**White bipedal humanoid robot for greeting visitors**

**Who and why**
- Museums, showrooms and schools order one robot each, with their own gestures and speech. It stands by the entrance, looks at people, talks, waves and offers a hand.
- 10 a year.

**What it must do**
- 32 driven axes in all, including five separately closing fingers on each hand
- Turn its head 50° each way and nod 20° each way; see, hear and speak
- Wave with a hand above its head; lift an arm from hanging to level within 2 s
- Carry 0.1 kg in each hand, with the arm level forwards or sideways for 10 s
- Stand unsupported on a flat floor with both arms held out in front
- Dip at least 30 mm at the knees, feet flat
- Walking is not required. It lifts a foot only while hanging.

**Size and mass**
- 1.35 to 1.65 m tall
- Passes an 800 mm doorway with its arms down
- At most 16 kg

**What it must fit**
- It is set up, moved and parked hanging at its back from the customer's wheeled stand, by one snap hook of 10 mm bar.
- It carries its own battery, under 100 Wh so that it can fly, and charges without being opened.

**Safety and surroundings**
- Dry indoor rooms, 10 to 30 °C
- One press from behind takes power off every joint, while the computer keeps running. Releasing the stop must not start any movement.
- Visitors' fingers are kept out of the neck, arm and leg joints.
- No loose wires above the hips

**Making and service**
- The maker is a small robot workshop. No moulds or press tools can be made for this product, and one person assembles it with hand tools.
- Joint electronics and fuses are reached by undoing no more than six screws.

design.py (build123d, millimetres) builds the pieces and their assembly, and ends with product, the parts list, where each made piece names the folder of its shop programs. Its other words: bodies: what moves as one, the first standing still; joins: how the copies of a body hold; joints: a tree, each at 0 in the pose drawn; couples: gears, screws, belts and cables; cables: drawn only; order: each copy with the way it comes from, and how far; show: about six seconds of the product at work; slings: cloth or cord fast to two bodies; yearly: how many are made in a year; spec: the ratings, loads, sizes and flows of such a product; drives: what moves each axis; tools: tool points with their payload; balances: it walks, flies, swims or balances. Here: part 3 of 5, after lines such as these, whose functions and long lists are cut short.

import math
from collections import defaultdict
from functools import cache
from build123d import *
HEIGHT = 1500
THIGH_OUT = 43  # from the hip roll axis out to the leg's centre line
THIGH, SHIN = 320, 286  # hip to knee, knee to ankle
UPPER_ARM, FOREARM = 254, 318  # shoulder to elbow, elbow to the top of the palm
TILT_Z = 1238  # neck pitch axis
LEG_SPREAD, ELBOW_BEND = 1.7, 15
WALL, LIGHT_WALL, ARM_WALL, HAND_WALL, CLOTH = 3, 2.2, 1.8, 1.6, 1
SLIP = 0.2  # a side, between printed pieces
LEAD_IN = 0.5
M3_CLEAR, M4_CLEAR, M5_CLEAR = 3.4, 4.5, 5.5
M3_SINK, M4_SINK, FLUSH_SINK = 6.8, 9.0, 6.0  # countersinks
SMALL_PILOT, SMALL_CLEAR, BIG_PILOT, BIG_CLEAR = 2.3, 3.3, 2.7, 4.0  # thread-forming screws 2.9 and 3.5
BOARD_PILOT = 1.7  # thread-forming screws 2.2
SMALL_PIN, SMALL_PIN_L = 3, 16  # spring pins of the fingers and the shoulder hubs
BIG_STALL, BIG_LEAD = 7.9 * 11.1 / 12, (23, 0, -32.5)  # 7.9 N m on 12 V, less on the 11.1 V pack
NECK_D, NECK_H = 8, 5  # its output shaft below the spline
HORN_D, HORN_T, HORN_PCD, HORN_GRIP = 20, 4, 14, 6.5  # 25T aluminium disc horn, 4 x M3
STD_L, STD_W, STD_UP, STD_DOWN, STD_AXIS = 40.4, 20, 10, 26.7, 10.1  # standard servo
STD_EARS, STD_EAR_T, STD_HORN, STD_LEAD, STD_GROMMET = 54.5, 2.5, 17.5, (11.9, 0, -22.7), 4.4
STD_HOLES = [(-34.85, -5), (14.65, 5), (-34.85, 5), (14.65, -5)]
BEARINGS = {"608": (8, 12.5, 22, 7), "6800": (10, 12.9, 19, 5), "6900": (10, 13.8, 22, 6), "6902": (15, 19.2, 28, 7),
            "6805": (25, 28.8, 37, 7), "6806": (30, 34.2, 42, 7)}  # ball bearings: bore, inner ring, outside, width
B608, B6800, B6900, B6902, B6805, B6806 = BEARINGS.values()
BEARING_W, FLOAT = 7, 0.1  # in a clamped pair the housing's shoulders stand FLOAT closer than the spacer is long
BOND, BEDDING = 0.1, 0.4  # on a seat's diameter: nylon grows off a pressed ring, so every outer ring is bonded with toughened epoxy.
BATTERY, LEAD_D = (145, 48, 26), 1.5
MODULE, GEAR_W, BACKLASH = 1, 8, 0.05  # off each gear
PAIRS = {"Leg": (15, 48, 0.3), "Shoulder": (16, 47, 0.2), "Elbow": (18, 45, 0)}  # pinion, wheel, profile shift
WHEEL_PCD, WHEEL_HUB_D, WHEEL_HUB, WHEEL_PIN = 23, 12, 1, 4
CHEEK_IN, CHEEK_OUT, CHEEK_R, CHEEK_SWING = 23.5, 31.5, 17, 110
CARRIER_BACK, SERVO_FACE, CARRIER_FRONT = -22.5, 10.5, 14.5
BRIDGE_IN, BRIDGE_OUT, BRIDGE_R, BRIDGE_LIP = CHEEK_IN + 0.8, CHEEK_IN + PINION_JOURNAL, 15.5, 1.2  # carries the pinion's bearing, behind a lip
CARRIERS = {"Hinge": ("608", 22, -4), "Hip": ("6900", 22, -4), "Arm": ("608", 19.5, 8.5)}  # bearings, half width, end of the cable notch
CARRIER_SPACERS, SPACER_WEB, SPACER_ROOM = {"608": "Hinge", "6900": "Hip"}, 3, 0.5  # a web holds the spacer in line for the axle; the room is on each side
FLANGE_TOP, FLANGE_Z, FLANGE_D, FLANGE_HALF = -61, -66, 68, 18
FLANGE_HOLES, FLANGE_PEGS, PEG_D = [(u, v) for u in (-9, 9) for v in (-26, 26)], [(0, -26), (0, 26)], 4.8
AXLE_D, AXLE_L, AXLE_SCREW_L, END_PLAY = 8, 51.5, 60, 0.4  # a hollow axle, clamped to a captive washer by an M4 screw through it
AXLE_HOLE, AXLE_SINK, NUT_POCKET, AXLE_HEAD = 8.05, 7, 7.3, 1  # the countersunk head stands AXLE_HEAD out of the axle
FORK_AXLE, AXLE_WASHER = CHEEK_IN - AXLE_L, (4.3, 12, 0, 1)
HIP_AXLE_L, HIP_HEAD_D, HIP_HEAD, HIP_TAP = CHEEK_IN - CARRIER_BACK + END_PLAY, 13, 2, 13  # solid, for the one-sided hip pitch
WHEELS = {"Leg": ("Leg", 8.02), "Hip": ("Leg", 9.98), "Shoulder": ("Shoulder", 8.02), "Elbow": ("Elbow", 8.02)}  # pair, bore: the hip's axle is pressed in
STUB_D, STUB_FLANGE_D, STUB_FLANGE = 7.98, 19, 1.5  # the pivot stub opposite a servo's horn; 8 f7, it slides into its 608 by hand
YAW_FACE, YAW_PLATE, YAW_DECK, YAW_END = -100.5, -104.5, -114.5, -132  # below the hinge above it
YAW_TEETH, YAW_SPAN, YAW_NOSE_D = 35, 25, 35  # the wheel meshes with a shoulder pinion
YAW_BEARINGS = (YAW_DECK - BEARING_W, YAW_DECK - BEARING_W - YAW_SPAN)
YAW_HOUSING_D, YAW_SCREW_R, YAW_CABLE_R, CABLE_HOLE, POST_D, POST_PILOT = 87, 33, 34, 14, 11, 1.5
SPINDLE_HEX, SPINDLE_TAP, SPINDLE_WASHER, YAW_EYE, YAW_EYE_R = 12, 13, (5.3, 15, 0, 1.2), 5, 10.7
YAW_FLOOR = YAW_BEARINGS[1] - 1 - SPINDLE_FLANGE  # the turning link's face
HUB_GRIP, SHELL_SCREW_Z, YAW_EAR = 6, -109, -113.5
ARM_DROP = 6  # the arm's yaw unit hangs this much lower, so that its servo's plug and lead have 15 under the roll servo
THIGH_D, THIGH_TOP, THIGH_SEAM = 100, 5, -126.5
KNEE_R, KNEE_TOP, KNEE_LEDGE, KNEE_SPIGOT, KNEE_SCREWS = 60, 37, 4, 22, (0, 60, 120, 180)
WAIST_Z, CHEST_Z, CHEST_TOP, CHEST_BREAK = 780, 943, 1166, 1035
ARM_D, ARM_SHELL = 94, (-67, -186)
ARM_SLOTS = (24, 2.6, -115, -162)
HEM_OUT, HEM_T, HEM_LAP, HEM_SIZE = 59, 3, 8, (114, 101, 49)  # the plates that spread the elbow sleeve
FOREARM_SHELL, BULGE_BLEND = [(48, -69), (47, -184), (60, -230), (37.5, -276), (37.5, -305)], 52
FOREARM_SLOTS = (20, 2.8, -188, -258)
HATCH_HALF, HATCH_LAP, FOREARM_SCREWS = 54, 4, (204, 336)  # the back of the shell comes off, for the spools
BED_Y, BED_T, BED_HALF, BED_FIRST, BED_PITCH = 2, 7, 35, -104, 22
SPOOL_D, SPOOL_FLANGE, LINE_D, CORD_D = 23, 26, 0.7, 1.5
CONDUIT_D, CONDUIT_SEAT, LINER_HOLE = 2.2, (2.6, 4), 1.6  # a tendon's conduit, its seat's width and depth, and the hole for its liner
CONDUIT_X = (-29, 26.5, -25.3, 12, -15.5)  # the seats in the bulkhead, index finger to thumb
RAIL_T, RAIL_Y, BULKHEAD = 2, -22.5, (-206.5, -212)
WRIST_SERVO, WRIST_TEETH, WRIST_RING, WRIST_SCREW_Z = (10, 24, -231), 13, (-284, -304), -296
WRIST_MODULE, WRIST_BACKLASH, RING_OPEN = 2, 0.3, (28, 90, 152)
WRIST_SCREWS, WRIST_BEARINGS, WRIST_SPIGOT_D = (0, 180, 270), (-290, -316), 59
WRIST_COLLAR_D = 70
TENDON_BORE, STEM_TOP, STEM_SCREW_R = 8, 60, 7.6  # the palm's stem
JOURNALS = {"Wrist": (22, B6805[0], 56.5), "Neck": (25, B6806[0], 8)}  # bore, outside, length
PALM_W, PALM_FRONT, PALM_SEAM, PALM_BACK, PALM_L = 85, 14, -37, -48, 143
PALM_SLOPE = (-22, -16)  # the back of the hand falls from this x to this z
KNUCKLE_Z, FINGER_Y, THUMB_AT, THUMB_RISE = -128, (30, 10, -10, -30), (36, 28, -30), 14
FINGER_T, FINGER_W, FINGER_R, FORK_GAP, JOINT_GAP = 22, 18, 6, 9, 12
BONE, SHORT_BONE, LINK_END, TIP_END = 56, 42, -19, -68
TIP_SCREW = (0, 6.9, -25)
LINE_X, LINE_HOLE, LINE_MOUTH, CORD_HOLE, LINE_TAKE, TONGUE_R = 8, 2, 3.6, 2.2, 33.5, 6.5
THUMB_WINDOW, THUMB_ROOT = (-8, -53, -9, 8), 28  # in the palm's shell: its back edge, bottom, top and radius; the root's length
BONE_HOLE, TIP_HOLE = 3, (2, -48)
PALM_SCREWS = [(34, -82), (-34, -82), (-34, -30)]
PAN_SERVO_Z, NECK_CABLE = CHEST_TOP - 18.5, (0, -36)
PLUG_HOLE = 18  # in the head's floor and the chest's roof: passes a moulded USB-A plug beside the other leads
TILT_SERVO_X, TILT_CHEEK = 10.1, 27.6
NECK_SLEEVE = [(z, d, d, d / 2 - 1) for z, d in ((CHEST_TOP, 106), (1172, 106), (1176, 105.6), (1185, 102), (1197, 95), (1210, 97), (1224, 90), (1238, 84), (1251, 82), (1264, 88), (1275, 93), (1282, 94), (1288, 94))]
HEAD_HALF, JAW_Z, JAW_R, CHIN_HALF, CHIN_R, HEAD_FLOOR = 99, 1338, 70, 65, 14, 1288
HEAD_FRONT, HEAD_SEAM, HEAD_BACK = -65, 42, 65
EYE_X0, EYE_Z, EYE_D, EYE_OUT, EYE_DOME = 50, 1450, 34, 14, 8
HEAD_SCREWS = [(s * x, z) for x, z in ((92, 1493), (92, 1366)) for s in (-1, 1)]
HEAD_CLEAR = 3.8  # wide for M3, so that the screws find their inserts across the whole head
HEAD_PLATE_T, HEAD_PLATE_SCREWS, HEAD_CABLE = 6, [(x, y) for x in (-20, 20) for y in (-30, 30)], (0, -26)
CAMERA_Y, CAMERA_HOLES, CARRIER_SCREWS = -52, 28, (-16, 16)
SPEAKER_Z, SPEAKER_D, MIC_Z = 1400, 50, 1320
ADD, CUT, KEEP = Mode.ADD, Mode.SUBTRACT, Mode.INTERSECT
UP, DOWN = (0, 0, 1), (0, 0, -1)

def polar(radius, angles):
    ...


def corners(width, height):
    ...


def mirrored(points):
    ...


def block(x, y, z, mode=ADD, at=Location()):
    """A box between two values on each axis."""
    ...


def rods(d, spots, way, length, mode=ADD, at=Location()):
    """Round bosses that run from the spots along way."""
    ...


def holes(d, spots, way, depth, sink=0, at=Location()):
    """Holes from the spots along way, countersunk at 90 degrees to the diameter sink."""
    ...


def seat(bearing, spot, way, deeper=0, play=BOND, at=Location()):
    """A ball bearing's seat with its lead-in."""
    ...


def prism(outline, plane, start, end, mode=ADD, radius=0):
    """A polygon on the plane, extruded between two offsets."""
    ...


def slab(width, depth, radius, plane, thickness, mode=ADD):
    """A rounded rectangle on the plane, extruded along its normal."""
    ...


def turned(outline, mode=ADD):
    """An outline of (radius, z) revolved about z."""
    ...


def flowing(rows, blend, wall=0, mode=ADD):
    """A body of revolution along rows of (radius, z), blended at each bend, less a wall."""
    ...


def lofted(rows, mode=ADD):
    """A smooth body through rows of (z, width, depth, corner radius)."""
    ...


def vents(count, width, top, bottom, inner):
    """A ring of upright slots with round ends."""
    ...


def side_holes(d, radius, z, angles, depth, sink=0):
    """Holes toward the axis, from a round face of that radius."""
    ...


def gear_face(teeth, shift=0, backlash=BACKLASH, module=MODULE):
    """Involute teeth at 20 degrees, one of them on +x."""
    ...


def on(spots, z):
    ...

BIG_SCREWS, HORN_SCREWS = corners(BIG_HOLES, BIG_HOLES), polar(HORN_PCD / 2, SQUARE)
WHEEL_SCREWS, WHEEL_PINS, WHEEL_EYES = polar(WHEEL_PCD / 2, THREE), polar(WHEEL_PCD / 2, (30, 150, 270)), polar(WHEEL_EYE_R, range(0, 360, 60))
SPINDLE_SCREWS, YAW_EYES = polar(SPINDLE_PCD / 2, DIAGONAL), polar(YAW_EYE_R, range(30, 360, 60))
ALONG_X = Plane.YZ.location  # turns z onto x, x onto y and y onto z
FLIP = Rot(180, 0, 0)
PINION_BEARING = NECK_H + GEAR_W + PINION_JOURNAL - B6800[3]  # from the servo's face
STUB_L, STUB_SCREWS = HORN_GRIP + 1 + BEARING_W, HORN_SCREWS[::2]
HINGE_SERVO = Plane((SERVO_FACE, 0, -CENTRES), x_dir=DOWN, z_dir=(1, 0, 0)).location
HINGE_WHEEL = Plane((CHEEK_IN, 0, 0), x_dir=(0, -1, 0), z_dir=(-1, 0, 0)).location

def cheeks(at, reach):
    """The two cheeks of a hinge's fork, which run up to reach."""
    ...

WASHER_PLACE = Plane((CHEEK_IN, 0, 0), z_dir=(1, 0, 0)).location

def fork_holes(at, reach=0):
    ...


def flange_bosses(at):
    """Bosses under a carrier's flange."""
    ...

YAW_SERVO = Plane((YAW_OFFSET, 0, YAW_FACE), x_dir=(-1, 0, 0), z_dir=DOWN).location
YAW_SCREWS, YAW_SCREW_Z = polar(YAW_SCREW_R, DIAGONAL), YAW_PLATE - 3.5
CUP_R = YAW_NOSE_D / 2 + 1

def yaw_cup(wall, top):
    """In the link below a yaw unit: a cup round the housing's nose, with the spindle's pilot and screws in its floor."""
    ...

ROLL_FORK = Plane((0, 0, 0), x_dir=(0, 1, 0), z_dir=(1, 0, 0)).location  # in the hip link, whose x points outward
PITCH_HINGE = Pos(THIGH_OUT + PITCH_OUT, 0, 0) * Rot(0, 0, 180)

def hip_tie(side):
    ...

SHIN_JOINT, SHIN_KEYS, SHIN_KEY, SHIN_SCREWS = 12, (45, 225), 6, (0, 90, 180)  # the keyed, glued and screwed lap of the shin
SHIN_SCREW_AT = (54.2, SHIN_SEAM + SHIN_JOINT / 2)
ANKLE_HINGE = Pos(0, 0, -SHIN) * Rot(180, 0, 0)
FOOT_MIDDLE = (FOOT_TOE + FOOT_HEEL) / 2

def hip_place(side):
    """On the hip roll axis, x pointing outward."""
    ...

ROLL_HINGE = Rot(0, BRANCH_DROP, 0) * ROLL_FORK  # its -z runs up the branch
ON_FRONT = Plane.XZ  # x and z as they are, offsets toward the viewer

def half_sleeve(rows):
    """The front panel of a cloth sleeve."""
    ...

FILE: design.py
# ================================================================ arms
@cache
def make_upper_arm_shell():
    r, (top, end) = ARM_D / 2, ARM_SHELL
    with BuildPart() as shell:
        turned([(r - ARM_WALL, end), (r - 0.6, end), (r, end + 0.6), (r, top), (r - ARM_WALL + LEAD_IN, top), (r - ARM_WALL, top - LEAD_IN)])
        vents(*ARM_SLOTS, 36)
        side_holes(M3_CLEAR, r, SHELL_SCREW_Z - ARM_DROP, (90, 270), WALL + 1, FLUSH_SINK)
    return shell.part


ELBOW_HINGE = Rot(180, 0, 0)  # the servo stands above the axis
SLEEVE_PLACE = Rot(-ELBOW_BEND / 2, 0, 0) * Pos(0, -HEM_OUT * math.tan(math.radians(ELBOW_BEND / 2)), 0)  # from the elbow, on the upper arm
ELBOW_SLEEVE = [(z, HEM_SIZE[0] - less, HEM_SIZE[1] - less, HEM_SIZE[2] - less / 2)
                for z, less in ((-HEM_OUT - HEM_T - HEM_LAP, 0), (-HEM_OUT + 2, 0), (-30, 5), (0, 8), (30, 7), (HEM_OUT - 2, 0), (HEM_OUT + HEM_T + HEM_LAP, 0))]
ELBOW_CABLE = -40.5


def hem_plate(at):
    """A light plate that carries the elbow sleeve's hem."""
    slab(*HEM_SIZE, Plane(at), HEM_T)
    block((-60, 60), (-60, -28), (0, HEM_T), CUT, at)  # the elbow folds here


@cache
def make_elbow_frame():
    """In the yaw unit's coordinates: the spindle's cup above, the elbow's carrier below."""
    elbow, flange, room = Pos(0, 0, ARM_DROP - UPPER_ARM), ARM_DROP - UPPER_ARM - FLANGE_Z, FLANGE_D / 2 + 0.5
    hem = elbow * SLEEVE_PLACE * Pos(0, 0, HEM_OUT)
    with BuildPart() as frame:
        rods(2 * (room + 2), [(0, 0, flange + 4)], DOWN, 20)
        block((-60, 60), (-60, 60), (-20, 0), CUT, hem)
        hem_plate(hem)
        holes(2 * room, [(0, 0, flange)], DOWN, 20)
        holes(CABLE_HOLE, [(ELBOW_CABLE, 0, 0)], UP, 14, at=hem)
        rods(2 * (CUP_R + LIGHT_WALL), [(0, 0, flange)], UP, YAW_FLOOR - HUB_GRIP - flange)
        holes(2 * CUP_R, [(0, 0, flange)], UP, YAW_FLOOR - HUB_GRIP - flange)
        flange_bosses(elbow * ELBOW_HINGE)
        yaw_cup(LIGHT_WALL, YAW_FLOOR + 3)
    return frame.part


@cache
def make_elbow_sleeve():
    return half_sleeve(ELBOW_SLEEVE)


def horn_fork(inside, radius, reach):
    """Two cheeks about x that run to reach along z: one is screwed to a disc horn, the other holds a pivot stub."""
    for low in (inside, -inside - HORN_GRIP):
        block((low, low + HORN_GRIP), (-radius, radius), (0, reach))
        rods(2 * radius, [(low, 0, 0)], (1, 0, 0), HORN_GRIP)
    rods(WHEEL_HUB_D, [(-inside, 0, 0)], (1, 0, 0), 1 - END_PLAY)
    holes(M3_CLEAR, [(inside, y, z) for y, z in HORN_SCREWS], (1, 0, 0), HORN_GRIP)
    holes(AXLE_HOLE, [(-inside - HORN_GRIP, 0, 0)], (1, 0, 0), HORN_GRIP + 1, AXLE_HOLE + 2 * LEAD_IN)
    holes(BOARD_PILOT, [(-inside - HORN_GRIP, y, z) for y, z in STUB_SCREWS], (1, 0, 0), HORN_GRIP + 1)


def finger_servo_place(k):
    """The servos lie across the bed, their outputs to the hatch and by turns left and right."""
    hand = 1 - 2 * (k % 2)
    return Plane((-hand * STD_AXIS, BED_Y, BED_FIRST - k * BED_PITCH), x_dir=(-hand, 0, 0), z_dir=(0, -1, 0)).location


LINE_Y = BED_Y - STD_HORN - HORN_GRIP / 2  # the plane of the spools' grooves
WRIST_SERVO_PLACE = Plane(WRIST_SERVO, x_dir=(1, 0, 0), z_dir=DOWN).location
FOREARM_SCREW_Z, HATCH = -78, 270
BED = Rot(0, 0, 180)  # frame and shell lie so in the forearm, with the hatch at the back


def line_run(k):
    """Where a tendon leaves its spool, and where it enters the bulkhead in a straight line."""
    middle, end = finger_servo_place(k).position, Vector(CONDUIT_X[k], LINE_Y, BULKHEAD[0])
    dx, dz, r = end.X - middle.X, end.Z - middle.Z, (SPOOL_D + LINE_D) / 2
    x, z = polar(r, [math.degrees(math.atan2(dz, dx) + math.copysign(math.acos(r / math.hypot(dx, dz)), middle.X))])[0]
    return Vector(middle.X + x, LINE_Y, middle.Z + z), end


def conduit_mouth(k):
    """On the bulkhead's underside, with z up the tendon."""
    start, end = line_run(k)
    along = (start - end).normalized()
    return Plane(end - along * ((BULKHEAD[0] - BULKHEAD[1]) / along.Z), z_dir=along).location


def conduit_seat(at, through):
    """The conduit stops on its floor, and the liner runs on through it."""
    holes(CONDUIT_SEAT[0], [(0, 0, -1)], UP, CONDUIT_SEAT[1] + 1, at=at)
    holes(LINER_HOLE, [(0, 0, 0)], UP, through + 1, at=at)


def servo_window(at, depth):
    """With a notch for the lead and its grommet."""
    block((STD_AXIS - STD_L - 0.3, STD_AXIS + 0.3), (-STD_W / 2 - 0.3, STD_W / 2 + 0.3), (-depth, 0), CUT, at)
    block((STD_AXIS, STD_LEAD[0] + LEAD_D + 0.2), (-STD_GROMMET / 2 - 0.2, STD_GROMMET / 2 + 0.2), (-depth, 0), CUT, at)
    holes(BIG_PILOT, on(STD_HOLES, 0), DOWN, depth, at=at)


@cache
def make_forearm_frame():
    """Elbow fork, servo bed with its rails, and wrist ring in one."""
    plate, ring, post = WRIST_SERVO[2], FOREARM_SHELL[-1][0] - ARM_WALL - 0.3, FOREARM_SHELL[0][0] - ARM_WALL - 0.6
    hem, top = BED * Rot(ELBOW_BEND, 0, 0) * SLEEVE_PLACE * Pos(0, 0, -HEM_OUT - HEM_T), 10 - HEM_OUT
    with BuildPart() as frame:
        block((-BED_HALF, BED_HALF), (BED_Y, BED_Y + LIGHT_WALL), (plate, top))
        block((6 - BED_HALF, BED_HALF - 6), (BED_Y, BED_Y + BED_T), (plate, BED_FIRST + 14))
        for s in (-1, 1):
            block((s * (BED_HALF - RAIL_T), s * BED_HALF), (RAIL_Y, BED_Y + BED_T), (BULKHEAD[1], top))
        block((-BED_HALF, BED_HALF), (RAIL_Y, BED_Y), BULKHEAD)  # takes the thrust of the tendons' conduits
        for a in (*FOREARM_SCREWS, HATCH):
            block((post - 10, post), (-4, 4), (FOREARM_SCREW_Z - 4, top), at=Rot(0, 0, a))
        block((-1, 1), (5 - post, BED_Y), (FOREARM_SCREW_Z - 4, top))
        block((-60, 60), (-60, 60), (1, 30), CUT, hem)
        hem_plate(hem)
        holes(CABLE_HOLE - 4, [(ELBOW_CABLE, 0, 0)], UP, HEM_T, at=hem)
        holes(18, [(s * 13, 22, 0) for s in (-1, 1)], UP, HEM_T, at=hem)
        with BuildPart():
            cheeks(BED * ELBOW_HINGE, HEM_OUT + 10)
            block((-60, 60), (-60, 60), (-20, 1), CUT, hem)
        fork_holes(BED * ELBOW_HINGE)
        for k in range(5):
            servo_window(finger_servo_place(k), BED_T)
            conduit_seat(conduit_mouth(k), 7)
        with BuildPart():
            rods(87, [(0, 0, plate)], UP, BED_T)
            block((-44, 44), (-44, -9), (plate, plate + BED_T), CUT)
            slab(50, 30, 6, Plane((0, BED_Y - 15, plate)), BED_T, CUT)  # the conduits' way
        block((-22, 22), (BED_Y, BED_Y + BED_T), (plate + BED_T, BULKHEAD[1]), CUT)
        servo_window(WRIST_SERVO_PLACE, BED_T)
        with BuildPart():
            turned([(WRIST_SPIGOT_D / 2 + SLIP, WRIST_RING[0]), (ring, WRIST_RING[0]), (ring, WRIST_RING[1]), (WRIST_SPIGOT_D / 2 + SLIP + LEAD_IN, WRIST_RING[1]),
                    (WRIST_SPIGOT_D / 2 + SLIP, WRIST_RING[1] + LEAD_IN)])
            prism([(0, 0), *polar(80, RING_OPEN)], Plane.XY, WRIST_RING[1], WRIST_RING[0], CUT)  # a straight driver reaches the wrist servo's screws here
        for s in (-1, 1):
            block((s * 29.8, s * 33.2), (-9, 9), (WRIST_RING[0] - 2, plate))
        side_holes(M3_CLEAR, ring + 1, WRIST_SCREW_Z, WRIST_SCREWS, 8)
        side_holes(SMALL_PILOT, post, FOREARM_SCREW_Z, (*FOREARM_SCREWS, HATCH), 10.5)
    return frame.part


def forearm_skin(outer, inner, half):
    """The layer between two depths under the forearm's surface, over an angle to each side of the hatch's middle."""
    with BuildPart() as skin:
        flowing(FOREARM_SHELL, BULGE_BLEND, outer)
        flowing(FOREARM_SHELL, BULGE_BLEND, inner, CUT)
        prism([(0, 0), *polar(120, [HATCH + s * half / 2 for s in range(-2, 3)])], Plane.XY, FOREARM_SHELL[-1][1] - 1, 0, KEEP)
    return skin.part


def forearm_screw_holes(top, wrist):
    side_holes(M3_CLEAR, FOREARM_SHELL[0][0], FOREARM_SCREW_Z, top, 4, FLUSH_SINK)
    side_holes(M3_CLEAR, FOREARM_SHELL[-1][0], WRIST_SCREW_Z, wrist, 4, FLUSH_SINK)


@cache
def make_forearm_shell():
    edge = HATCH_HALF + 0.3
    with BuildPart() as shell:
        flowing(FOREARM_SHELL, BULGE_BLEND)
        flowing(FOREARM_SHELL, BULGE_BLEND, ARM_WALL, CUT)
        with BuildPart():  # laps under the hatch's edges
            add(forearm_skin(1, ARM_WALL + 1.4, HATCH_HALF + HATCH_LAP))
            block((-70, 70), (-70, 70), (FOREARM_SLOTS[3] - 10, FOREARM_SCREW_Z - 12), KEEP)
        add(forearm_skin(-1, ARM_WALL + SLIP, edge), mode=CUT)
        add(forearm_skin(1.5, 6, HATCH_HALF - HATCH_LAP), mode=CUT)
        vents(*FOREARM_SLOTS, 34)
        forearm_screw_holes(FOREARM_SCREWS, WRIST_SCREWS[:2])
    return shell.part


@cache
def make_forearm_hatch():
    """Comes off with the hand in place, to string and trim the tendons."""
    with BuildPart() as hatch:
        add(forearm_skin(0, ARM_WALL, HATCH_HALF))
        vents(*FOREARM_SLOTS, 34)
        forearm_screw_holes([HATCH], [HATCH])
    return hatch.part


@cache
def make_spool():
    r, rim = SPOOL_D / 2, SPOOL_FLANGE / 2
    with BuildPart() as spool:
        turned([(0, 0), (rim, 0), (rim, 1.2), (r, 2.7), (r, 3.8), (rim, 5.3), (rim, HORN_GRIP), (0, HORN_GRIP)])
        holes(M3_CLEAR, on(HORN_SCREWS[::2], 0), UP, HORN_GRIP)
        holes(3, [(0, 8, 0)], UP, HORN_GRIP)  # the tendon comes up here, and is clamped under a screw's washer
        holes(1.6, [(0, 8, HORN_GRIP / 2)], (0, 1, 0), 6)
    return spool.part


@cache
def make_wrist_pinion():
    with BuildPart() as pinion:
        extrude(gear_face(WRIST_TEETH, 0, WRIST_BACKLASH, WRIST_MODULE), amount=HORN_GRIP)
        holes(M3_CLEAR, on(HORN_SCREWS[::2], 0), UP, HORN_GRIP)
    return pinion.part


WRIST_GEAR_TOP = WRIST_SERVO[2] - STD_HORN + FOREARM  # above the palm


@cache
def make_wrist_gear():
    """A cap on the palm's stem; its skirt holds the upper bearing. z = 0 is the stem's end."""
    skirt = WRIST_BEARINGS[0] + BEARING_W + FOREARM - STEM_TOP
    with BuildPart() as gear:
        extrude(gear_face(WRIST_TEETH, 0, WRIST_BACKLASH, WRIST_MODULE), amount=WRIST_GEAR_TOP - STEM_TOP)
        turned([(0, 0.5), (B6805[1] / 2, 0.5), (B6805[1] / 2, skirt), (B6805[0] / 2 + SLIP, skirt), (B6805[0] / 2 + SLIP, -1), (B6805[0] / 2 - 1, 0), (0, 0)])
        holes(TENDON_BORE, [(0, 0, WRIST_GEAR_TOP - STEM_TOP)], DOWN, 10, TENDON_BORE + 3 * LEAD_IN)
        holes(SMALL_CLEAR, on(polar(STEM_SCREW_R, (0, 180)), 0), UP, 10)
    return gear.part


@cache
def make_wrist_collar():
    r, spigot, (upper, lower) = WRIST_COLLAR_D / 2, WRIST_SPIGOT_D / 2, WRIST_BEARINGS
    top, step = upper + BEARING_W, FOREARM_SHELL[-1][1] - 0.3
    with BuildPart() as collar:
        turned([(16.5, top), (21.5, top), (21.5, step + 1), (spigot - 2, step + 1), (spigot - 2, top - 2), (spigot - LEAD_IN, top - 2), (spigot, top - 2 - LEAD_IN), (spigot, WRIST_RING[1]),
                (r - 0.6, WRIST_RING[1]), (r - 0.6, step), (r, step), (r, lower + 1), (r - 1, lower), (16.5, lower)])
        turned([(21.5, lower), (r - 2, lower), (r - 2, step - 2), (21.5, step - 2)], CUT)
        for a in WRIST_SCREWS:
            block((20.5, spigot - 1), (-4, 4), (step, top - 2), at=Rot(0, 0, a))
        seat(B6805, (0, 0, top), DOWN)
        seat(B6805, (0, 0, lower), UP)
        side_holes(SMALL_PILOT, spigot, WRIST_SCREW_Z, WRIST_SCREWS, 10)
    return collar.part


# ================================================================ hands
def finger_section(at, top, bottom):
    slab(FINGER_T, FINGER_W, FINGER_R, Plane(at * Pos(0, 0, bottom)), top - bottom)


def finger_fork(at, top):
    """The forked end of a bone or knuckle, about the y axis of at. The heels of its cheeks stop the finger when it is straight."""
    with BuildPart() as fork:
        rods(FINGER_T - 0.02, [(0, -FINGER_W, 0)], (0, 1, 0), 2 * FINGER_W)
        block((-FINGER_T, FINGER_T), (-FINGER_W, FINGER_W), (0, top))
        block((-FINGER_T, -2), (-FINGER_W, FINGER_W), (0.1 - JOINT_GAP, 0))
        slab(FINGER_T, FINGER_W, FINGER_R, Plane.XY.offset(-FINGER_T), top + FINGER_T, KEEP)
        block((-FINGER_T, FINGER_T), (-FORK_GAP / 2, FORK_GAP / 2), (-FINGER_T, JOINT_GAP), CUT)
        holes(SMALL_PIN, [(0, -FINGER_W, 0)], (0, 1, 0), 2 * FINGER_W)
    add(at * fork.part)


def finger_tongue():
    """The tongue that runs in a fork; the return cord rolls on its round."""
    half = FORK_GAP / 2 - 0.3
    rods(2 * TONGUE_R, [(0, -half, 0)], (0, 1, 0), 2 * half)
    block((-TONGUE_R, TONGUE_R), (-half, half), (-JOINT_GAP, 0))
    holes(SMALL_PIN + 0.5, [(0, -half, 0)], (0, 1, 0), 2 * half)


def line_holes(top, bottom):
    """The tendon's way on the palm's side, flared at both ends, and the return cord's on the back."""
    for z, along in ((top, DOWN), (bottom, UP)):
        holes(LINE_HOLE, [(LINE_X, 0, z)], along, top - bottom, LINE_MOUTH)
    holes(CORD_HOLE, [(-LINE_X, 0, top)], DOWN, top - bottom)


@cache
def make_finger_bone(length):
    with BuildPart() as bone:
        finger_fork(Pos(0, 0, -length), length - JOINT_GAP)
        finger_tongue()
        line_holes(-JOINT_GAP, JOINT_GAP - length)
        slab(FINGER_T - 2 * HAND_WALL, FINGER_W - 2 * HAND_WALL, FINGER_R - HAND_WALL, Plane.XY.offset(JOINT_GAP + 2 - length), length - 2 * JOINT_GAP - 4.5, CUT)
        holes(BONE_HOLE, [(0, -FINGER_W, -length / 2)], (0, 1, 0), 2 * FINGER_W)
        holes(7, [(0, 0, JOINT_GAP - length)], UP, 3)  # lets the powder out
    return bone.part


@cache
def make_finger_joint():
    with BuildPart() as joint:
        finger_section(Location(), -JOINT_GAP, LINK_END)
        finger_tongue()
        slab(10, 10, 1, Plane.XY.offset(LINK_END - 10), 10)
        line_holes(-JOINT_GAP, LINK_END)
        holes(BOARD_PILOT, [TIP_SCREW], (0, -1, 0), 9)
    return joint.part


@cache
def make_fingertip():
    with BuildPart() as tip:
        lofted([(TIP_END, FINGER_T - 4, FINGER_W - 2, 7.5), (LINK_END, FINGER_T, FINGER_W, FINGER_R)])
        fillet(tip.edges().group_by(Axis.Z)[0], 6.5)
        slab(10 + 2 * SLIP, 10 + 2 * SLIP, 1, Plane.XY.offset(LINK_END - 11), 11, CUT)
        lofted([(TIP_END + 5, FINGER_T - 9, FINGER_W - 7, 5), (LINK_END - 14, FINGER_T - 4.5, FINGER_W - 4, FINGER_R - 1.2)], CUT)
        lofted([(LINK_END - 14, FINGER_T - 4.5, FINGER_W - 4, FINGER_R - 1.2), (LINK_END - 10.5, 10, 10, 1)], CUT)
        holes(TIP_HOLE[0], [(0, -FINGER_W, TIP_HOLE[1])], (0, 1, 0), 2 * FINGER_W)
        block((-LINE_X - 1.5, LINE_X + 1.5), (-2.4, 2.4), (LINK_END - 5, LINK_END), CUT)  # room for the knots
        holes(4.6, [TIP_SCREW], (0, 1, 0), 3)
        holes(2.4, [TIP_SCREW], (0, -1, 0), 3)
    return tip.part


def knuckle_places(side):
    """Index to little finger, then the thumb."""
    x, y, z = THUMB_AT
    return [Pos(0, side * y0, KNUCKLE_Z) for y0 in FINGER_Y] + [Pos(x, side * y, z) * Rot(0, -90 - THUMB_RISE, 0) * Rot(0, 0, 180)]


KNUCKLE_ROOTS = (*[JOINT_GAP + 9] * 4, THUMB_ROOT)  # from each knuckle back to the mouth of its conduit's seat
PLATE_X, PALM_NECK = (-15, -11), 18  # the palm core's back plate and the block under its stem
PALM_WINDOWS = [(0, -65, 15, 80), (21, -79, 16, 52), (-21, -65, 16, 80)]  # y, z, width, height


@cache
def make_palm_core(side):
    half, bar, places = FINGER_Y[0] + FINGER_W / 2 - 1.2, KNUCKLE_Z + JOINT_GAP + 2, knuckle_places(side)
    stem = JOURNALS["Wrist"][0] / 2 - SLIP
    with BuildPart() as core:
        block(PLATE_X, (-half, half), (bar, PALM_SLOPE[1]))
        for s in (-1, 1):  # ribs carry the hand's bending into the stem
            prism([(PLATE_X[0], -4), (-29, -PALM_NECK), (-29, -40), (PLATE_X[0], bar)], Plane.XZ, s * 10 - 1.5, s * 10 + 1.5)
        block((PLATE_X[0], FINGER_T / 2), (-half, half), (bar, bar + 7))
        block((PLATE_X[0], FINGER_T / 2), (-12, 12), (-PALM_NECK, 0))
        turned([(0, 0), (B6805[1] / 2, 0), (B6805[1] / 2, 2), (stem, 2), (stem, STEM_TOP - LEAD_IN), (stem - LEAD_IN, STEM_TOP), (0, STEM_TOP)])
        for at in places[:4]:
            finger_fork(at, JOINT_GAP + 3)
        finger_fork(places[4], THUMB_AT[0] - PLATE_X[1])
        with BuildPart():  # a thin skin behind the shell's window, round the thumb's root
            add(hand_body(HAND_WALL + 0.3))
            add(hand_body(HAND_WALL + 1.5), mode=CUT)
            block((THUMB_WINDOW[0] - 2, PALM_FRONT), (side * (THUMB_AT[1] - FINGER_W / 2 - 2), side * PALM_W), (THUMB_WINDOW[1] - 2, PALM_SLOPE[1] + 1), KEEP)
        for at, root in zip(places, KNUCKLE_ROOTS):
            conduit_seat(at * Pos(LINE_X, 0, root) * FLIP, root - JOINT_GAP)
            holes(CORD_HOLE, [(-LINE_X, 0, root)], DOWN, root - JOINT_GAP, at=at)
        block((3, 12), (-10, 10), (THUMB_ROOT, THUMB_ROOT + 18), CUT, places[4])  # the thumb's conduit turns in here
        block((-12, -4.5), (-3.5, 3.5), (THUMB_ROOT, THUMB_ROOT + 7), CUT, places[4])  # and its return cord is knotted here
        holes(TENDON_BORE, [(0, 0, -PALM_NECK)], UP, STEM_TOP + PALM_NECK)
        turned([(0, -PALM_NECK), (7.5, -PALM_NECK), (7.5, STEM_TOP - 17), (0, STEM_TOP - 10)], CUT)
        holes(SMALL_PILOT, on(polar(STEM_SCREW_R, (0, 180)), STEM_TOP), DOWN, 11)
        holes(SMALL_CLEAR, [(PLATE_X[0], side * y, z) for y, z in PALM_SCREWS], (1, 0, 0), 4)
        for y, z, width, high in PALM_WINDOWS:  # the tendons are threaded through these
            slab(width, high, 4, Plane((PLATE_X[0], side * y, z), x_dir=(0, 1, 0), z_dir=(1, 0, 0)), 4, CUT)
    return core.part


def hand_body(wall):
    with BuildPart() as body:
        (x, z), back, front = PALM_SLOPE, PALM_BACK + wall, PALM_FRONT - wall
        prism([(front, -wall), (x + 0.3 * wall, -wall), (back, z - 0.55 * wall), (back, wall - PALM_L), (front, wall - PALM_L)], Plane.XZ, wall - PALM_W / 2, PALM_W / 2 - wall)
        fillet(body.edges(), 6 - wall)
    return body.part


@cache
def make_palm_shell(side):
    back, low, high, radius = THUMB_WINDOW
    with BuildPart() as shell:
        add(hand_body(0))
        add(hand_body(HAND_WALL), mode=CUT)
        block((PALM_BACK - 1, PALM_SEAM), (-50, 50), (-PALM_L - 1, 1), CUT)
        prism([(PALM_FRONT + 20, KNUCKLE_Z + 11), (-8, KNUCKLE_Z + 11), (-17, KNUCKLE_Z + 2), (-17, -PALM_L - 20), (PALM_FRONT + 20, -PALM_L - 20)], Plane.XZ, -50, 50, CUT, 8)
        block((PALM_SEAM, FINGER_T / 2 + 0.3), (-12.3, 12.3), (-PALM_NECK, 1), CUT)
        window = Plane((back + 20, side * (THUMB_AT[1] - FINGER_W / 2 - 0.5), (low + high) / 2), x_dir=(1, 0, 0), z_dir=(0, side, 0))
        slab(40, high - low, radius, window, PALM_W / 2, CUT)  # wraps round the palm's corner
        rods(7, [(PLATE_X[1], side * y, z) for y, z in PALM_SCREWS], (1, 0, 0), PALM_FRONT - 1 - PLATE_X[1])
        holes(SMALL_PILOT, [(PLATE_X[1], side * y, z) for y, z in PALM_SCREWS], (1, 0, 0), 11)
    return shell.part


@cache
def make_hand_cover(side):
    posts = [(PALM_BACK, side * y, z) for y, z in PALM_SCREWS]
    with BuildPart() as cover:
        add(hand_body(0))
        add(hand_body(HAND_WALL), mode=CUT)
        block((PALM_SEAM - 0.3, PALM_FRONT + 1), (-50, 50), (-PALM_L - 1, 1), CUT)
        rods(9, [(x + 1, y, z) for x, y, z in posts], (1, 0, 0), PLATE_X[0] - PALM_BACK - 1)
        holes(6.2, posts, (1, 0, 0), PLATE_X[0] - PALM_BACK - 4)
        holes(SMALL_CLEAR, posts, (1, 0, 0), PLATE_X[0] - PALM_BACK)
    return cover.part


# ================================================================ neck and head
TILT_SERVO = Plane((TILT_SERVO_X, 0, TILT_Z), x_dir=UP, z_dir=(1, 0, 0)).location
PAN_SCREWS = HORN_SCREWS[1:]


@cache
def make_neck_fork():
    horn, base, back = PAN_SERVO_Z + STD_HORN, CHEST_TOP + BEARING_W, TILT_SERVO_X - STD_DOWN - 0.5
    with BuildPart() as fork:
        stem = JOURNALS["Neck"][0] / 2 - SLIP
        turned([(0, horn), (stem - LEAD_IN, horn), (stem, horn + LEAD_IN), (stem, base), (17, base), (17, base + 1), (28, base + 1), (28, base + 6), (0, base + 6)])
        block((TILT_SERVO_X - BED_T, TILT_SERVO_X), (-14, 14), (base + 5, TILT_Z + 19))
        block((1 - TILT_CHEEK, back), (-10, 10), (base + 5, TILT_Z))
        rods(30, [(back, 0, TILT_Z)], (-1, 0, 0), back - 1 + TILT_CHEEK)
        for s in (-1, 1):
            block((back - 2, TILT_SERVO_X - 1), (s * 11, s * 14), (base + 5, TILT_Z - 18))
        servo_window(TILT_SERVO, BED_T)
        holes(17, [(back, 0, TILT_Z)], (-1, 0, 0), 10)
        seat(B608, (1 - TILT_CHEEK, 0, TILT_Z), (1, 0, 0), play=BEDDING)
        holes(M3_CLEAR, on(PAN_SCREWS, horn), UP, HORN_GRIP)
        holes(6, on(PAN_SCREWS, horn + HORN_GRIP), UP, 10)
    return fork.part


@cache
def make_head_bracket():
    """The origin is on the pitch axis."""
    top = HEAD_FLOOR - TILT_Z
    with BuildPart() as bracket:
        slab(*NECK_SLEEVE[-1][1:], Plane.XY.offset(top - HEAD_PLATE_T), HEAD_PLATE_T)
        horn_fork(TILT_CHEEK, 13, top - 1)
        holes(BIG_CLEAR, on(HEAD_PLATE_SCREWS, top), DOWN, HEAD_PLATE_T)
        holes(PLUG_HOLE, [(*HEAD_CABLE, top)], DOWN, HEAD_PLATE_T)
        holes(30, [(0, 4, top)], DOWN, HEAD_PLATE_T)
    return bracket.part


@cache
def make_neck_sleeve():
    return half_sleeve(NECK_SLEEVE)


def head_body(wall):
    """The shield: square crown, straight cheeks, and a jaw that curves in to a flat chin."""
    with BuildPart() as body:
        with BuildSketch(ON_FRONT.offset(-HEAD_BACK + wall)) as outline:
            with BuildLine():
                Polyline(*mirrored([(CHIN_HALF - wall / 2, HEAD_FLOOR + wall), (HEAD_HALF - wall, JAW_Z + wall / 3), (HEAD_HALF - wall, HEIGHT - wall)]), close=True)
            make_face()
            fillet(outline.vertices().group_by(Axis.Y)[-1], 7 - wall)
            fillet(outline.vertices().group_by(Axis.Y)[1], JAW_R - wall)
            fillet(outline.vertices().group_by(Axis.Y)[0], CHIN_R - wall)
        extrude(amount=HEAD_BACK - HEAD_FRONT - 2 * wall)
        if not wall:
            chamfer([e for e in body.edges() if abs(e.center().Y) > HEAD_BACK - 1], 1.5)
    return body.part


MIC_PLACE = Plane((0, HEAD_BACK - WALL, MIC_Z), z_dir=(0, -1, 0)).location
SPEAKER_PLACE = Plane((0, HEAD_BACK - WALL, SPEAKER_Z), z_dir=(0, -1, 0)).location


@cache
def make_face_shell():
    inside = HEAD_FRONT + WALL
    with BuildPart() as face:
        add(head_body(0))
        add(head_body(WALL), mode=CUT)
        rods(11, [(x, HEAD_SEAM, z) for x, z in HEAD_SCREWS], (0, -1, 0), 14)
        block((-110, 110), (HEAD_SEAM, HEAD_BACK + 1), (HEAD_FLOOR - 1, HEIGHT + 1), CUT)
        holes(4, [(x, HEAD_SEAM, z) for x, z in HEAD_SCREWS], (0, -1, 0), 9)  # M3 heat-set inserts
        holes(EYE_D + 2 * SLIP, [(s * EYE_X0, HEAD_FRONT, EYE_Z) for s in (-1, 1)], (0, 1, 0), WALL)
        rods(9, [(x, inside, EYE_Z) for x in CARRIER_SCREWS], (0, 1, 0), CAMERA_Y + 4 - inside)
        holes(SMALL_PILOT, [(x, CAMERA_Y + 4, EYE_Z) for x in CARRIER_SCREWS], (0, -1, 0), 10)
        rods(9, on(HEAD_PLATE_SCREWS, HEAD_FLOOR + 1), UP, 8)
        holes(BIG_PILOT, on(HEAD_PLATE_SCREWS, HEAD_FLOOR), UP, 9)
        holes(PLUG_HOLE, [(*HEAD_CABLE, HEAD_FLOOR)], UP, WALL)
    return face.part


@cache
def make_head_back():
    with BuildPart() as back:
        add(head_body(0))
        add(head_body(WALL), mode=CUT)
        rods(11, [(x, HEAD_BACK - 2, z) for x, z in HEAD_SCREWS], (0, -1, 0), HEAD_BACK - HEAD_SEAM)
        block((-110, 110), (HEAD_FRONT - 1, HEAD_SEAM), (HEAD_FLOOR - 1, HEIGHT + 1), CUT)
        holes(HEAD_CLEAR, [(x, HEAD_SEAM, z) for x, z in HEAD_SCREWS], (0, 1, 0), 6)
        holes(6.5, [(x, HEAD_SEAM + 6, z) for x, z in HEAD_SCREWS], (0, 1, 0), HEAD_BACK - HEAD_SEAM)
        rods(SPEAKER_D + 5, [(0, 0, 0)], UP, 3, at=SPEAKER_PLACE)
        holes(SPEAKER_D + 2 * SLIP, [(0, 0, 0)], UP, 3, at=SPEAKER_PLACE)
        holes(4, on([(0, 0), *polar(9, range(0, 360, 60)), *polar(17, range(0, 360, 30))], 0), DOWN, WALL, at=SPEAKER_PLACE)
        rods(14, [(0, 0, 0)], UP, 4, at=MIC_PLACE)
        holes(9.7 + 2 * SLIP, [(0, 0, 0)], UP, 4, at=MIC_PLACE)
        holes(3, [(0, 0, 0)], DOWN, WALL, at=MIC_PLACE)
    return back.part


@cache
def make_eye_barrel():
    """A dome round the lens; z = 0 is the inside of the face."""
    r, tip = EYE_D / 2, WALL + EYE_OUT
    with BuildPart() as barrel:
        turned([(12, -2), (r + 2, -2), (r + 2, 0), (r, 0), (r, tip), (8.5, tip), (7.5, tip - 1.5), (7.5, 6), (12, 1.5)])
        fillet(barrel.edges().group_by(Axis.Z)[-1].sort_by(SortBy.RADIUS)[-1], EYE_DOME)
    return barrel.part


def camera_place(side):
    return Plane((side * EYE_X0, CAMERA_Y, EYE_Z), x_dir=(1, 0, 0), z_dir=(0, -1, 0)).location


CAMERA_SCREWS = corners(CAMERA_HOLES, CAMERA_HOLES)[::3]


@cache
def make_camera_carrier():
    with BuildPart() as carrier:
        slab(2 * EYE_X0 + 38, 38, 4, Plane((0, CAMERA_Y + 4, EYE_Z), x_dir=(1, 0, 0), z_dir=(0, 1, 0)), 3)
        for side in (-1, 1):
            rods(6, on(corners(CAMERA_HOLES, CAMERA_HOLES), 0), DOWN, 5, at=camera_place(side))
            holes(BOARD_PILOT, on(CAMERA_SCREWS, 0), DOWN, 7, at=camera_place(side))
            holes(20, [(0, 0, 0)], DOWN, 7, at=camera_place(side))
        holes(SMALL_CLEAR, [(x, CAMERA_Y + 4, EYE_Z) for x in CARRIER_SCREWS], (0, 1, 0), 3)
    return carrier.part


# ================================================================ where each copy goes, and in what order
# Machine screws in metal threads take thread locker; those in plastic or in lock nuts need none.
PLACES, BODIES = defaultdict(list), defaultdict(list)
JOINTS, COUPLES, DRIVES, JOINS, SLINGS, TOOLS, ORDER = [], [], [], [], [], [], []
FRAMES, HUBS = {}, {}  # named places that the cables run past; the shoulder hubs by side
SIDES = {1: "left", -1: "right"}
FINGERS = ("index", "middle", "ring", "little", "thumb")
X, Y, BACK_X, BACK_Y = (1, 0, 0), (0, 1, 0), (-1, 0, 0), (0, -1, 0)


def point(place, spot=(0, 0, 0)):
    return [round(v, 4) for v in (place * Pos(*spot)).position]


def way(place, direction):
    return [round(v, 6) for v in (place * Pos(*direction)).position - place.position]


def facing(place, spot, direction):
    return place * Plane(spot, z_dir=direction).location


def put(piece, body, place):
    PLACES[piece].append(place)
    BODIES[body].append(name := f"{piece}-{len(PLACES[piece])}")
    return name


def step(steps, copies, source=None, travel=30):
    steps.append({"put": copies, **({"from": source, "travel": travel} if source else {})})


def fit(steps, piece, body, place, source=None, travel=30):
    """One copy, which comes from the direction source of its own coordinates."""
    step(steps, [name := put(piece, body, place)], source and way(place, source), travel)
    return name


def fit_group(steps, name, group, source, travel):
    steps.append({"group": name, "steps": group})
    step(steps, ["@" + name], source, travel)


def screws(steps, piece, body, place, spots, out=UP, travel=22):
    """Screws with their heads on the spots, driven from the direction out."""
    step(steps, names := [put(piece, body, facing(place, spot, out)) for spot in spots], way(place, out), travel)
    return names


def side_screws(steps, body, place, radius, z, angles, piece="Flush screw 3x12"):
    for x, y in polar(1, angles):
        screws(steps, piece, body, place, [(radius * x, radius * y, z)], (x, y, 0))


def bearing(steps, kind, place, source, housing, outer_body, inner_body, travel=25):
    """Bonds a ball bearing in its housing and gives the inner ring's name."""
    outer, inner = put(f"Bearing {kind} outer ring", outer_body, place), put(f"Bearing {kind} inner ring", inner_body, place)
    step(steps, [outer, inner], way(place, source), travel)
    JOINS.append([outer, housing, "glue"])
    return inner


def pins(steps, piece, body, place, spots, out, *hosts):
    """Spring pins that carry a wheel's torque."""
    JOINS.extend([pin, host, "press"] for pin in screws(steps, piece, body, place, spots, out, 30) for host in hosts)

def joint(name, parent, child, place, axis, limits=None, posed=0):
    JOINTS.append({"name": name, "type": "hinge", "on": parent, "moves": child, "at": point(place), "axis": way(place, axis),
                   **({"range": [limits[0] - posed, limits[1] - posed]} if limits else {})})


def drive(name, servo, stall, speed, drag=0):
    """A servo is rated at a third of its stall torque. drag: what a return spring takes of either."""
    DRIVES.append({"joint": name, "by": servo, "rated": round(stall / 3 - drag, 2), "peak": round(stall - drag, 2), "speed": speed, "brake": False})


def servo(steps, name, case, output, body, output_body, place, source, spin=0, travel=50):
    pair = [put(case, body, place), put(output, output_body, place * Rot(0, 0, spin))]
    step(steps, pair, source and way(place, source), travel)
    FRAMES[name + " servo"] = (body, place)
    return pair


def standard_servo(steps, name, body, output_body, place, source=UP, spin=0, count=4, kind="Standard servo"):
    pair = servo(steps, name, kind, kind + " horn", body, output_body, place, source, spin)
    screws(steps, "Tapping screw 3.5x9.5", body, place, on(STD_HOLES[:count], STD_EAR_T if source == UP else 0), source)
    return pair


def meshing(wheel, wheel_teeth, pinion, pinion_teeth):
    """The turn of a pinion about its own z that sets its teeth in the wheel's gaps."""
    there, back = (wheel.inverse() * pinion).position, (pinion.inverse() * wheel).position
    sense = round(way(wheel.inverse() * pinion, UP)[2])
    phase = sense * math.degrees(math.atan2(there.Y, there.X)) * wheel_teeth / 360
    return math.degrees(math.atan2(back.Y, back.X)) - (0.5 - phase) % 1 * 360 / pinion_teeth


def pinion_screw(steps, rotor, place, travel):
    """Holds a pinion on its spline; place is the servo's."""
    fit(steps, "Washer M3", rotor, place * Pos(0, 0, NECK_H + GEAR_W), UP, travel)
    screws(steps, "Button screw M3x8", rotor, place, [(0, 0, NECK_H + GEAR_W + 0.5)], travel=travel)


def geared_servo(steps, name, pair, body, place, wheel, wheel_teeth):
    """A large servo with its pinion, which is a body of its own. They go through the wall together."""
    spin, rotor, group = meshing(wheel, wheel_teeth, place, PAIRS[pair][0]), name + " pinion", []
    motor = servo(group, name, "Large servo", "Large servo spline", body, rotor, place, None, spin)
    pinion = fit(group, pair + " pinion", rotor, place * Rot(0, 0, spin) * Pos(0, 0, NECK_H), UP)
    pinion_screw(group, rotor, place, 22)
    fit_group(steps, name + " servo", group, way(place, DOWN), 65)
    screws(steps, "Countersunk screw M3x8", body, place, on(BIG_SCREWS, 4), travel=30)
    joint(rotor, body, rotor, place, UP)
    return motor, pinion


def pinion_bearing(steps, name, place, source, housing, body, travel=25):
    """The bearing at the pinion's outer end; place is the servo's. Its slow epoxy is still wet when the pinion is screwed down, and so centres it."""
    return bearing(steps, "6800", place * Pos(0, 0, PINION_BEARING), source, housing, body, name + " pinion", travel)


def spur_drive(name, motor, pinion, wheel, ratio, speed):
    COUPLES.append({"follows": name + " pinion", "drive": name, "ratio": ratio, "between": [pinion, wheel]})
    drive(name, motor, BIG_STALL * abs(ratio) * 0.97, speed)


class Hinge:
    """A geared hinge: a carrier with servo, pinion and three bearings on one link, a wheel and an axle on the other."""

    def __init__(self, name, kind, carrier, fork, carrier_leads, axis, limits, posed, speed):
        self.name, self.kind, self.pair, self.speed = name, kind, WHEELS[kind][0], speed
        self.overhung = kind == "Hip"  # its fork has no second cheek
        self.box = {"Leg": "Hinge", "Hip": "Hip"}.get(kind, "Arm")
        (self.carrier_body, self.carrier), (self.fork_body, self.fork) = carrier, fork
        links = (self.carrier_body, self.fork_body)
        joint(name, *(links if carrier_leads else links[::-1]), self.carrier, (axis, 0, 0), limits, posed)
        self.ratio = PAIRS[self.pair][1] / PAIRS[self.pair][0] * axis * (-1 if carrier_leads else 1)
        FRAMES[name] = carrier

    def fit_carrier(self, steps):
        group, body, at = [], self.carrier_body, self.carrier
        block_ = fit(group, self.box + " carrier", body, at)
        size, back = CARRIERS[self.box][0], facing(at, (CARRIER_BACK, 0, 0), X)
        self.rings = [bearing(group, size, back, DOWN, block_, body, self.fork_body)]
        fit(group, CARRIER_SPACERS[size] + " spacer", self.fork_body, back * Pos(0, 0, BEARINGS[size][3]), UP, 50)
        self.rings.append(bearing(group, size, facing(at, (CARRIER_FRONT, 0, 0), BACK_X), DOWN, block_, body, self.fork_body))
        ring = pinion_bearing(group, self.name, at * HINGE_SERVO * Pos(0, 0, -BRIDGE_LIP), DOWN, block_, body, 60)
        self.motor, self.pinion = geared_servo(group, self.name, self.pair, body, at * HINGE_SERVO, self.fork * HINGE_WHEEL, PAIRS[self.pair][1])
        JOINS.append([ring, self.pinion, "press"])  # a push fit
        fit_group(steps, self.name + " carrier", group, way(at, UP), 90)
        screws(steps, "Tapping screw 3.5x13", body, at, on(FLANGE_HOLES, FLANGE_TOP))

    def fit_wheel(self, steps, host):
        body, at, outside = self.fork_body, self.fork * HINGE_WHEEL, CHEEK_IN - CHEEK_OUT
        steps.append({"put": [put("Large washer M4", body, self.fork * WASHER_PLACE)], "path": [way(self.fork, (-6, 0, 0)), way(self.fork, (0, 0, -85))]})
        self.wheel = put(self.kind + " wheel", body, at)
        step(steps, [self.wheel], way(self.fork, DOWN), 85)
        screws(steps, "Countersunk screw M4x12", body, at, on(WHEEL_SCREWS, outside), DOWN)
        pins(steps, "Spring pin 4x12", body, at, on(WHEEL_PINS, outside), DOWN, self.wheel, host)
        if not self.overhung:
            fit(steps, "Lock nut M4", body, self.fork * WASHER_PLACE * Pos(0, 0, AXLE_WASHER[3]), UP, 15)

    def fit_axle(self, steps):
        body = self.fork_body
        if self.overhung:
            axle = fit(steps, "Hip axle", body, facing(self.fork, (CHEEK_IN - HIP_AXLE_L, 0, 0), X), DOWN, 90)
            screws(steps, "Button screw M4x12", body, self.fork * WASHER_PLACE, [(0, 0, AXLE_WASHER[3])], travel=40)
            JOINS.append([axle, self.wheel, "press"])
        else:
            at = facing(self.fork, (FORK_AXLE, 0, 0), X)
            axle = fit(steps, "Hinge axle", body, at, DOWN, 90)
            screws(steps, "Countersunk screw M4x60", body, at, [(0, 0, -AXLE_HEAD)], DOWN, 95)
        JOINS.extend([axle, ring, "press"] for ring in self.rings)  # a light press, which spacer and wheel lead to an anvil under the wheel's cheek
        spur_drive(self.name, self.motor, self.pinion, self.wheel, self.ratio, self.speed)


class Yaw:
    """A geared yaw unit: a servo on the mount above, and a housing with wheel and spindle for the link below."""

    def __init__(self, name, upper, lower, axis, limits, posed, speed):
        self.name, self.axis, self.speed = name, axis, speed
        (self.body, self.at), (self.turning, self.link) = upper, lower
        self.wheel_place = self.link * Pos(0, 0, YAW_DECK + WHEEL_HUB + GEAR_W) * FLIP
        joint(name, self.body, self.turning, self.at, (0, 0, axis), limits, posed)

    def fit_servo(self, steps):
        self.motor, self.pinion = geared_servo(steps, self.name, "Shoulder", self.body, self.at * YAW_SERVO, self.wheel_place, YAW_TEETH)

    def fit_housing(self, steps):
        group, body, turning, at = [], self.body, self.turning, self.at
        housing = fit(group, "Yaw housing", body, at)
        JOINS.append([pinion_bearing(group, self.name, at * YAW_SERVO, DOWN, housing, body), self.pinion, "press"])  # a push fit
        rings = [bearing(group, "6902", at * Pos(0, 0, YAW_BEARINGS[0]), UP, housing, body, turning)]
        fit(group, "Yaw spacer", turning, at * Pos(0, 0, YAW_BEARINGS[1] + BEARING_W), DOWN, 35)
        rings.append(bearing(group, "6902", at * Pos(0, 0, YAW_BEARINGS[1]), DOWN, housing, body, turning))
        spindle = fit(group, "Yaw spindle", turning, self.link * Pos(0, 0, YAW_FLOOR), DOWN, 55)
        JOINS.extend([ring, spindle, "press"] for ring in rings)
        wheel = fit(group, "Yaw wheel", turning, self.wheel_place, DOWN)
        fit(group, "Large washer M5", turning, self.wheel_place * FLIP, UP)
        screws(group, "Button screw M5x12", turning, self.wheel_place, [(0, 0, -SPINDLE_WASHER[3])], DOWN)
        fit_group(steps, self.name + " housing", group, way(at, DOWN), 120)
        screws(steps, "Tapping screw 3.5x13", body, at, on(YAW_SCREWS, YAW_SCREW_Z), DOWN, 45)
        spur_drive(self.name, self.motor, self.pinion, wheel, self.axis * YAW_TEETH / PAIRS["Shoulder"][0], self.speed)

    def fit_link(self, steps, piece, travel):
        link = fit(steps, piece, self.turning, self.link, DOWN, 70)
        screws(steps, "Countersunk screw M4x12", self.turning, self.link, on(SPINDLE_SCREWS, YAW_FLOOR - HUB_GRIP), DOWN, travel)
        return link


def loom_tie(steps, name, body, place, host):
    """Takes a limb's pull off its leads, between one joint and the next."""
    steps.append({"put": [tie := put("Cable tie", body, place)], "in_place": "tied"})
    JOINS.append([tie, host, "tie"])
    FRAMES[name] = (body, place)


def horn_pivot(steps, body, at, inside):
    """Four screws into the horn on one side, a screwed stub into the bearing on the other."""
    screws(steps, "Button screw M3x10", body, at, [(inside + HORN_GRIP, y, z) for y, z in HORN_SCREWS], X)
    place = at * Pos(-inside - HORN_GRIP, 0, 0) * ALONG_X
    fit(steps, "Pivot stub", body, place, DOWN)  # greased; it floats in the bearing, since the horn locates the fork
    screws(steps, "Tapping screw 2.2x6.5", body, place, on(STUB_SCREWS, -STUB_FLANGE), DOWN)


def sleeve(steps, piece, at, *ends, travel=70):
    """Two cloth panels round a joint. ends: (body, copy)."""
    panels = [fit(steps, piece, ends[0][0], at * Rot(0, 0, turn), BACK_Y, travel) for turn in (0, 180)]
    JOINS.append([*panels, "sew"])  # one seam is sewn, the other closes with hook-and-loop tape
    for panel in panels:
        JOINS.extend([panel, copy, "glue"] for _, copy in ends)  # the hems lie on stuck-on hook tape and peel off
        SLINGS.append([panel, *(body for body, _ in ends)])


def lay_leg(side):
    n = SIDES[side] + " "
    link = hip_place(side) * Rot(0, -LEG_SPREAD, 0)
    thigh = link * Pos(THIGH_OUT, 0, 0) * Rot(0, 0, 180)  # +x toward the pelvis
    lower = thigh * Rot(0, 0, 90 + 90 * side)  # +x toward the robot's left
    knee = lower * Pos(0, 0, -THIGH)
    foot = Pos(*point(knee * ANKLE_HINGE)[:2], 0)
    roll = Hinge(n + "hip roll", "Leg", ("torso", hip_place(side) * ROLL_HINGE), (n + "hip", link * ROLL_FORK), True, -1, (-10, 25), LEG_SPREAD, 45)
    pitch = Hinge(n + "hip pitch", "Hip", (n + "thigh", link * PITCH_HINGE), (n + "hip", link * PITCH_HINGE), False, side, (-20, 60), 0, 45)
    bend = Hinge(n + "knee", "Leg", (n + "shin", knee), (n + "lower thigh", knee), False, 1, (0, 80), 0, 45)
    ankle = Hinge(n + "ankle", "Leg", (n + "shin", knee * ANKLE_HINGE), (n + "foot", knee * ANKLE_HINGE), True, -1, (-20, 20), 0, 45)
    yaw = Yaw(n + "thigh yaw", (n + "thigh", thigh), (n + "lower thigh", lower), side, (-30, 30), 0, 45)
    FRAMES[n + "hip link"], FRAMES[n + "lower thigh"] = (n + "hip", link), (n + "lower thigh", lower)

    roll.fit_carrier(ORDER)
    collar = fit(ORDER, "Hip collar", "torso", roll.carrier, UP, 70)
    JOINS.append([collar, "Pelvis-1", "glue"])

    leg, group = [], []
    fit(leg, "Thigh mount", n + "thigh", thigh)
    yaw.fit_servo(leg)
    pitch.fit_carrier(leg)
    fork = fit(group, "Hip link", n + "hip", link)
    pitch.fit_wheel(group, fork)
    roll.fit_wheel(group, fork)
    fit_group(leg, n + "hip link", group, way(thigh, UP), 70)
    fit(leg, "Upper thigh", n + "thigh", thigh, DOWN, 140)
    side_screws(leg, n + "thigh", thigh, THIGH_D / 2, SHELL_SCREW_Z, (0, 180))
    pitch.fit_axle(leg)
    yaw.fit_housing(leg)
    tube = yaw.fit_link(leg, "Lower thigh", 22)

    group = []
    bend.fit_wheel(group, fit(group, "Knee block", n + "lower thigh", knee))
    fit_group(leg, n + "knee block", group, way(knee, DOWN), 40)
    side_screws(leg, n + "lower thigh", knee, THIGH_D / 2, KNEE_TOP + KNEE_SPIGOT / 2, KNEE_SCREWS)

    group = []
    JOINS.append([calf := fit(group, "Upper shin", n + "shin", knee), shank := fit(group, "Lower shin", n + "shin", knee, DOWN), "glue"])
    side_screws(group, n + "shin", knee, *SHIN_SCREW_AT, SHIN_SCREWS)
    bend.fit_carrier(group)
    ankle.fit_carrier(group)
    fit_group(leg, n + "shin", group, way(knee, DOWN), 110)
    bend.fit_axle(leg)
    gusset = fit(leg, "Knee gusset", n + "lower thigh", knee * Rot(0, 0, 180), BACK_Y, 70)
    JOINS.extend([gusset, host, "glue"] for host in (tube, calf))  # on hook tape
    SLINGS.append([gusset, n + "lower thigh", n + "shin"])

    group = []
    shoe = fit(group, SIDES[side].capitalize() + " foot", n + "foot", foot)
    JOINS.append([shoe, fit(group, "Sole", n + "foot", foot * Pos(0, FOOT_MIDDLE, 0), DOWN), "glue"])
    ankle.fit_wheel(group, shoe)
    fit_group(leg, n + "foot", group, way(knee, DOWN), 60)
    ankle.fit_axle(leg)
    sleeve(leg, "Ankle gaiter", knee * Pos(0, 0, -SHIN), (n + "foot", shoe), (n + "shin", shank), travel=100)

    fit_group(ORDER, n + "leg", leg, way(roll.carrier, UP), 70)  # its leads are drawn up through the pelvis as it comes
    roll.fit_axle(ORDER)
    loom_tie(ORDER, n + "hip tie", n + "hip", link * hip_tie(side), fork)


def finger_pin(steps, body, at, fork, source=1):
    JOINS.append([fit(steps, "Spring pin", body, facing(at, (0, source * SMALL_PIN_L / 2, 0), (0, source, 0)), UP, 45), fork, "press"])
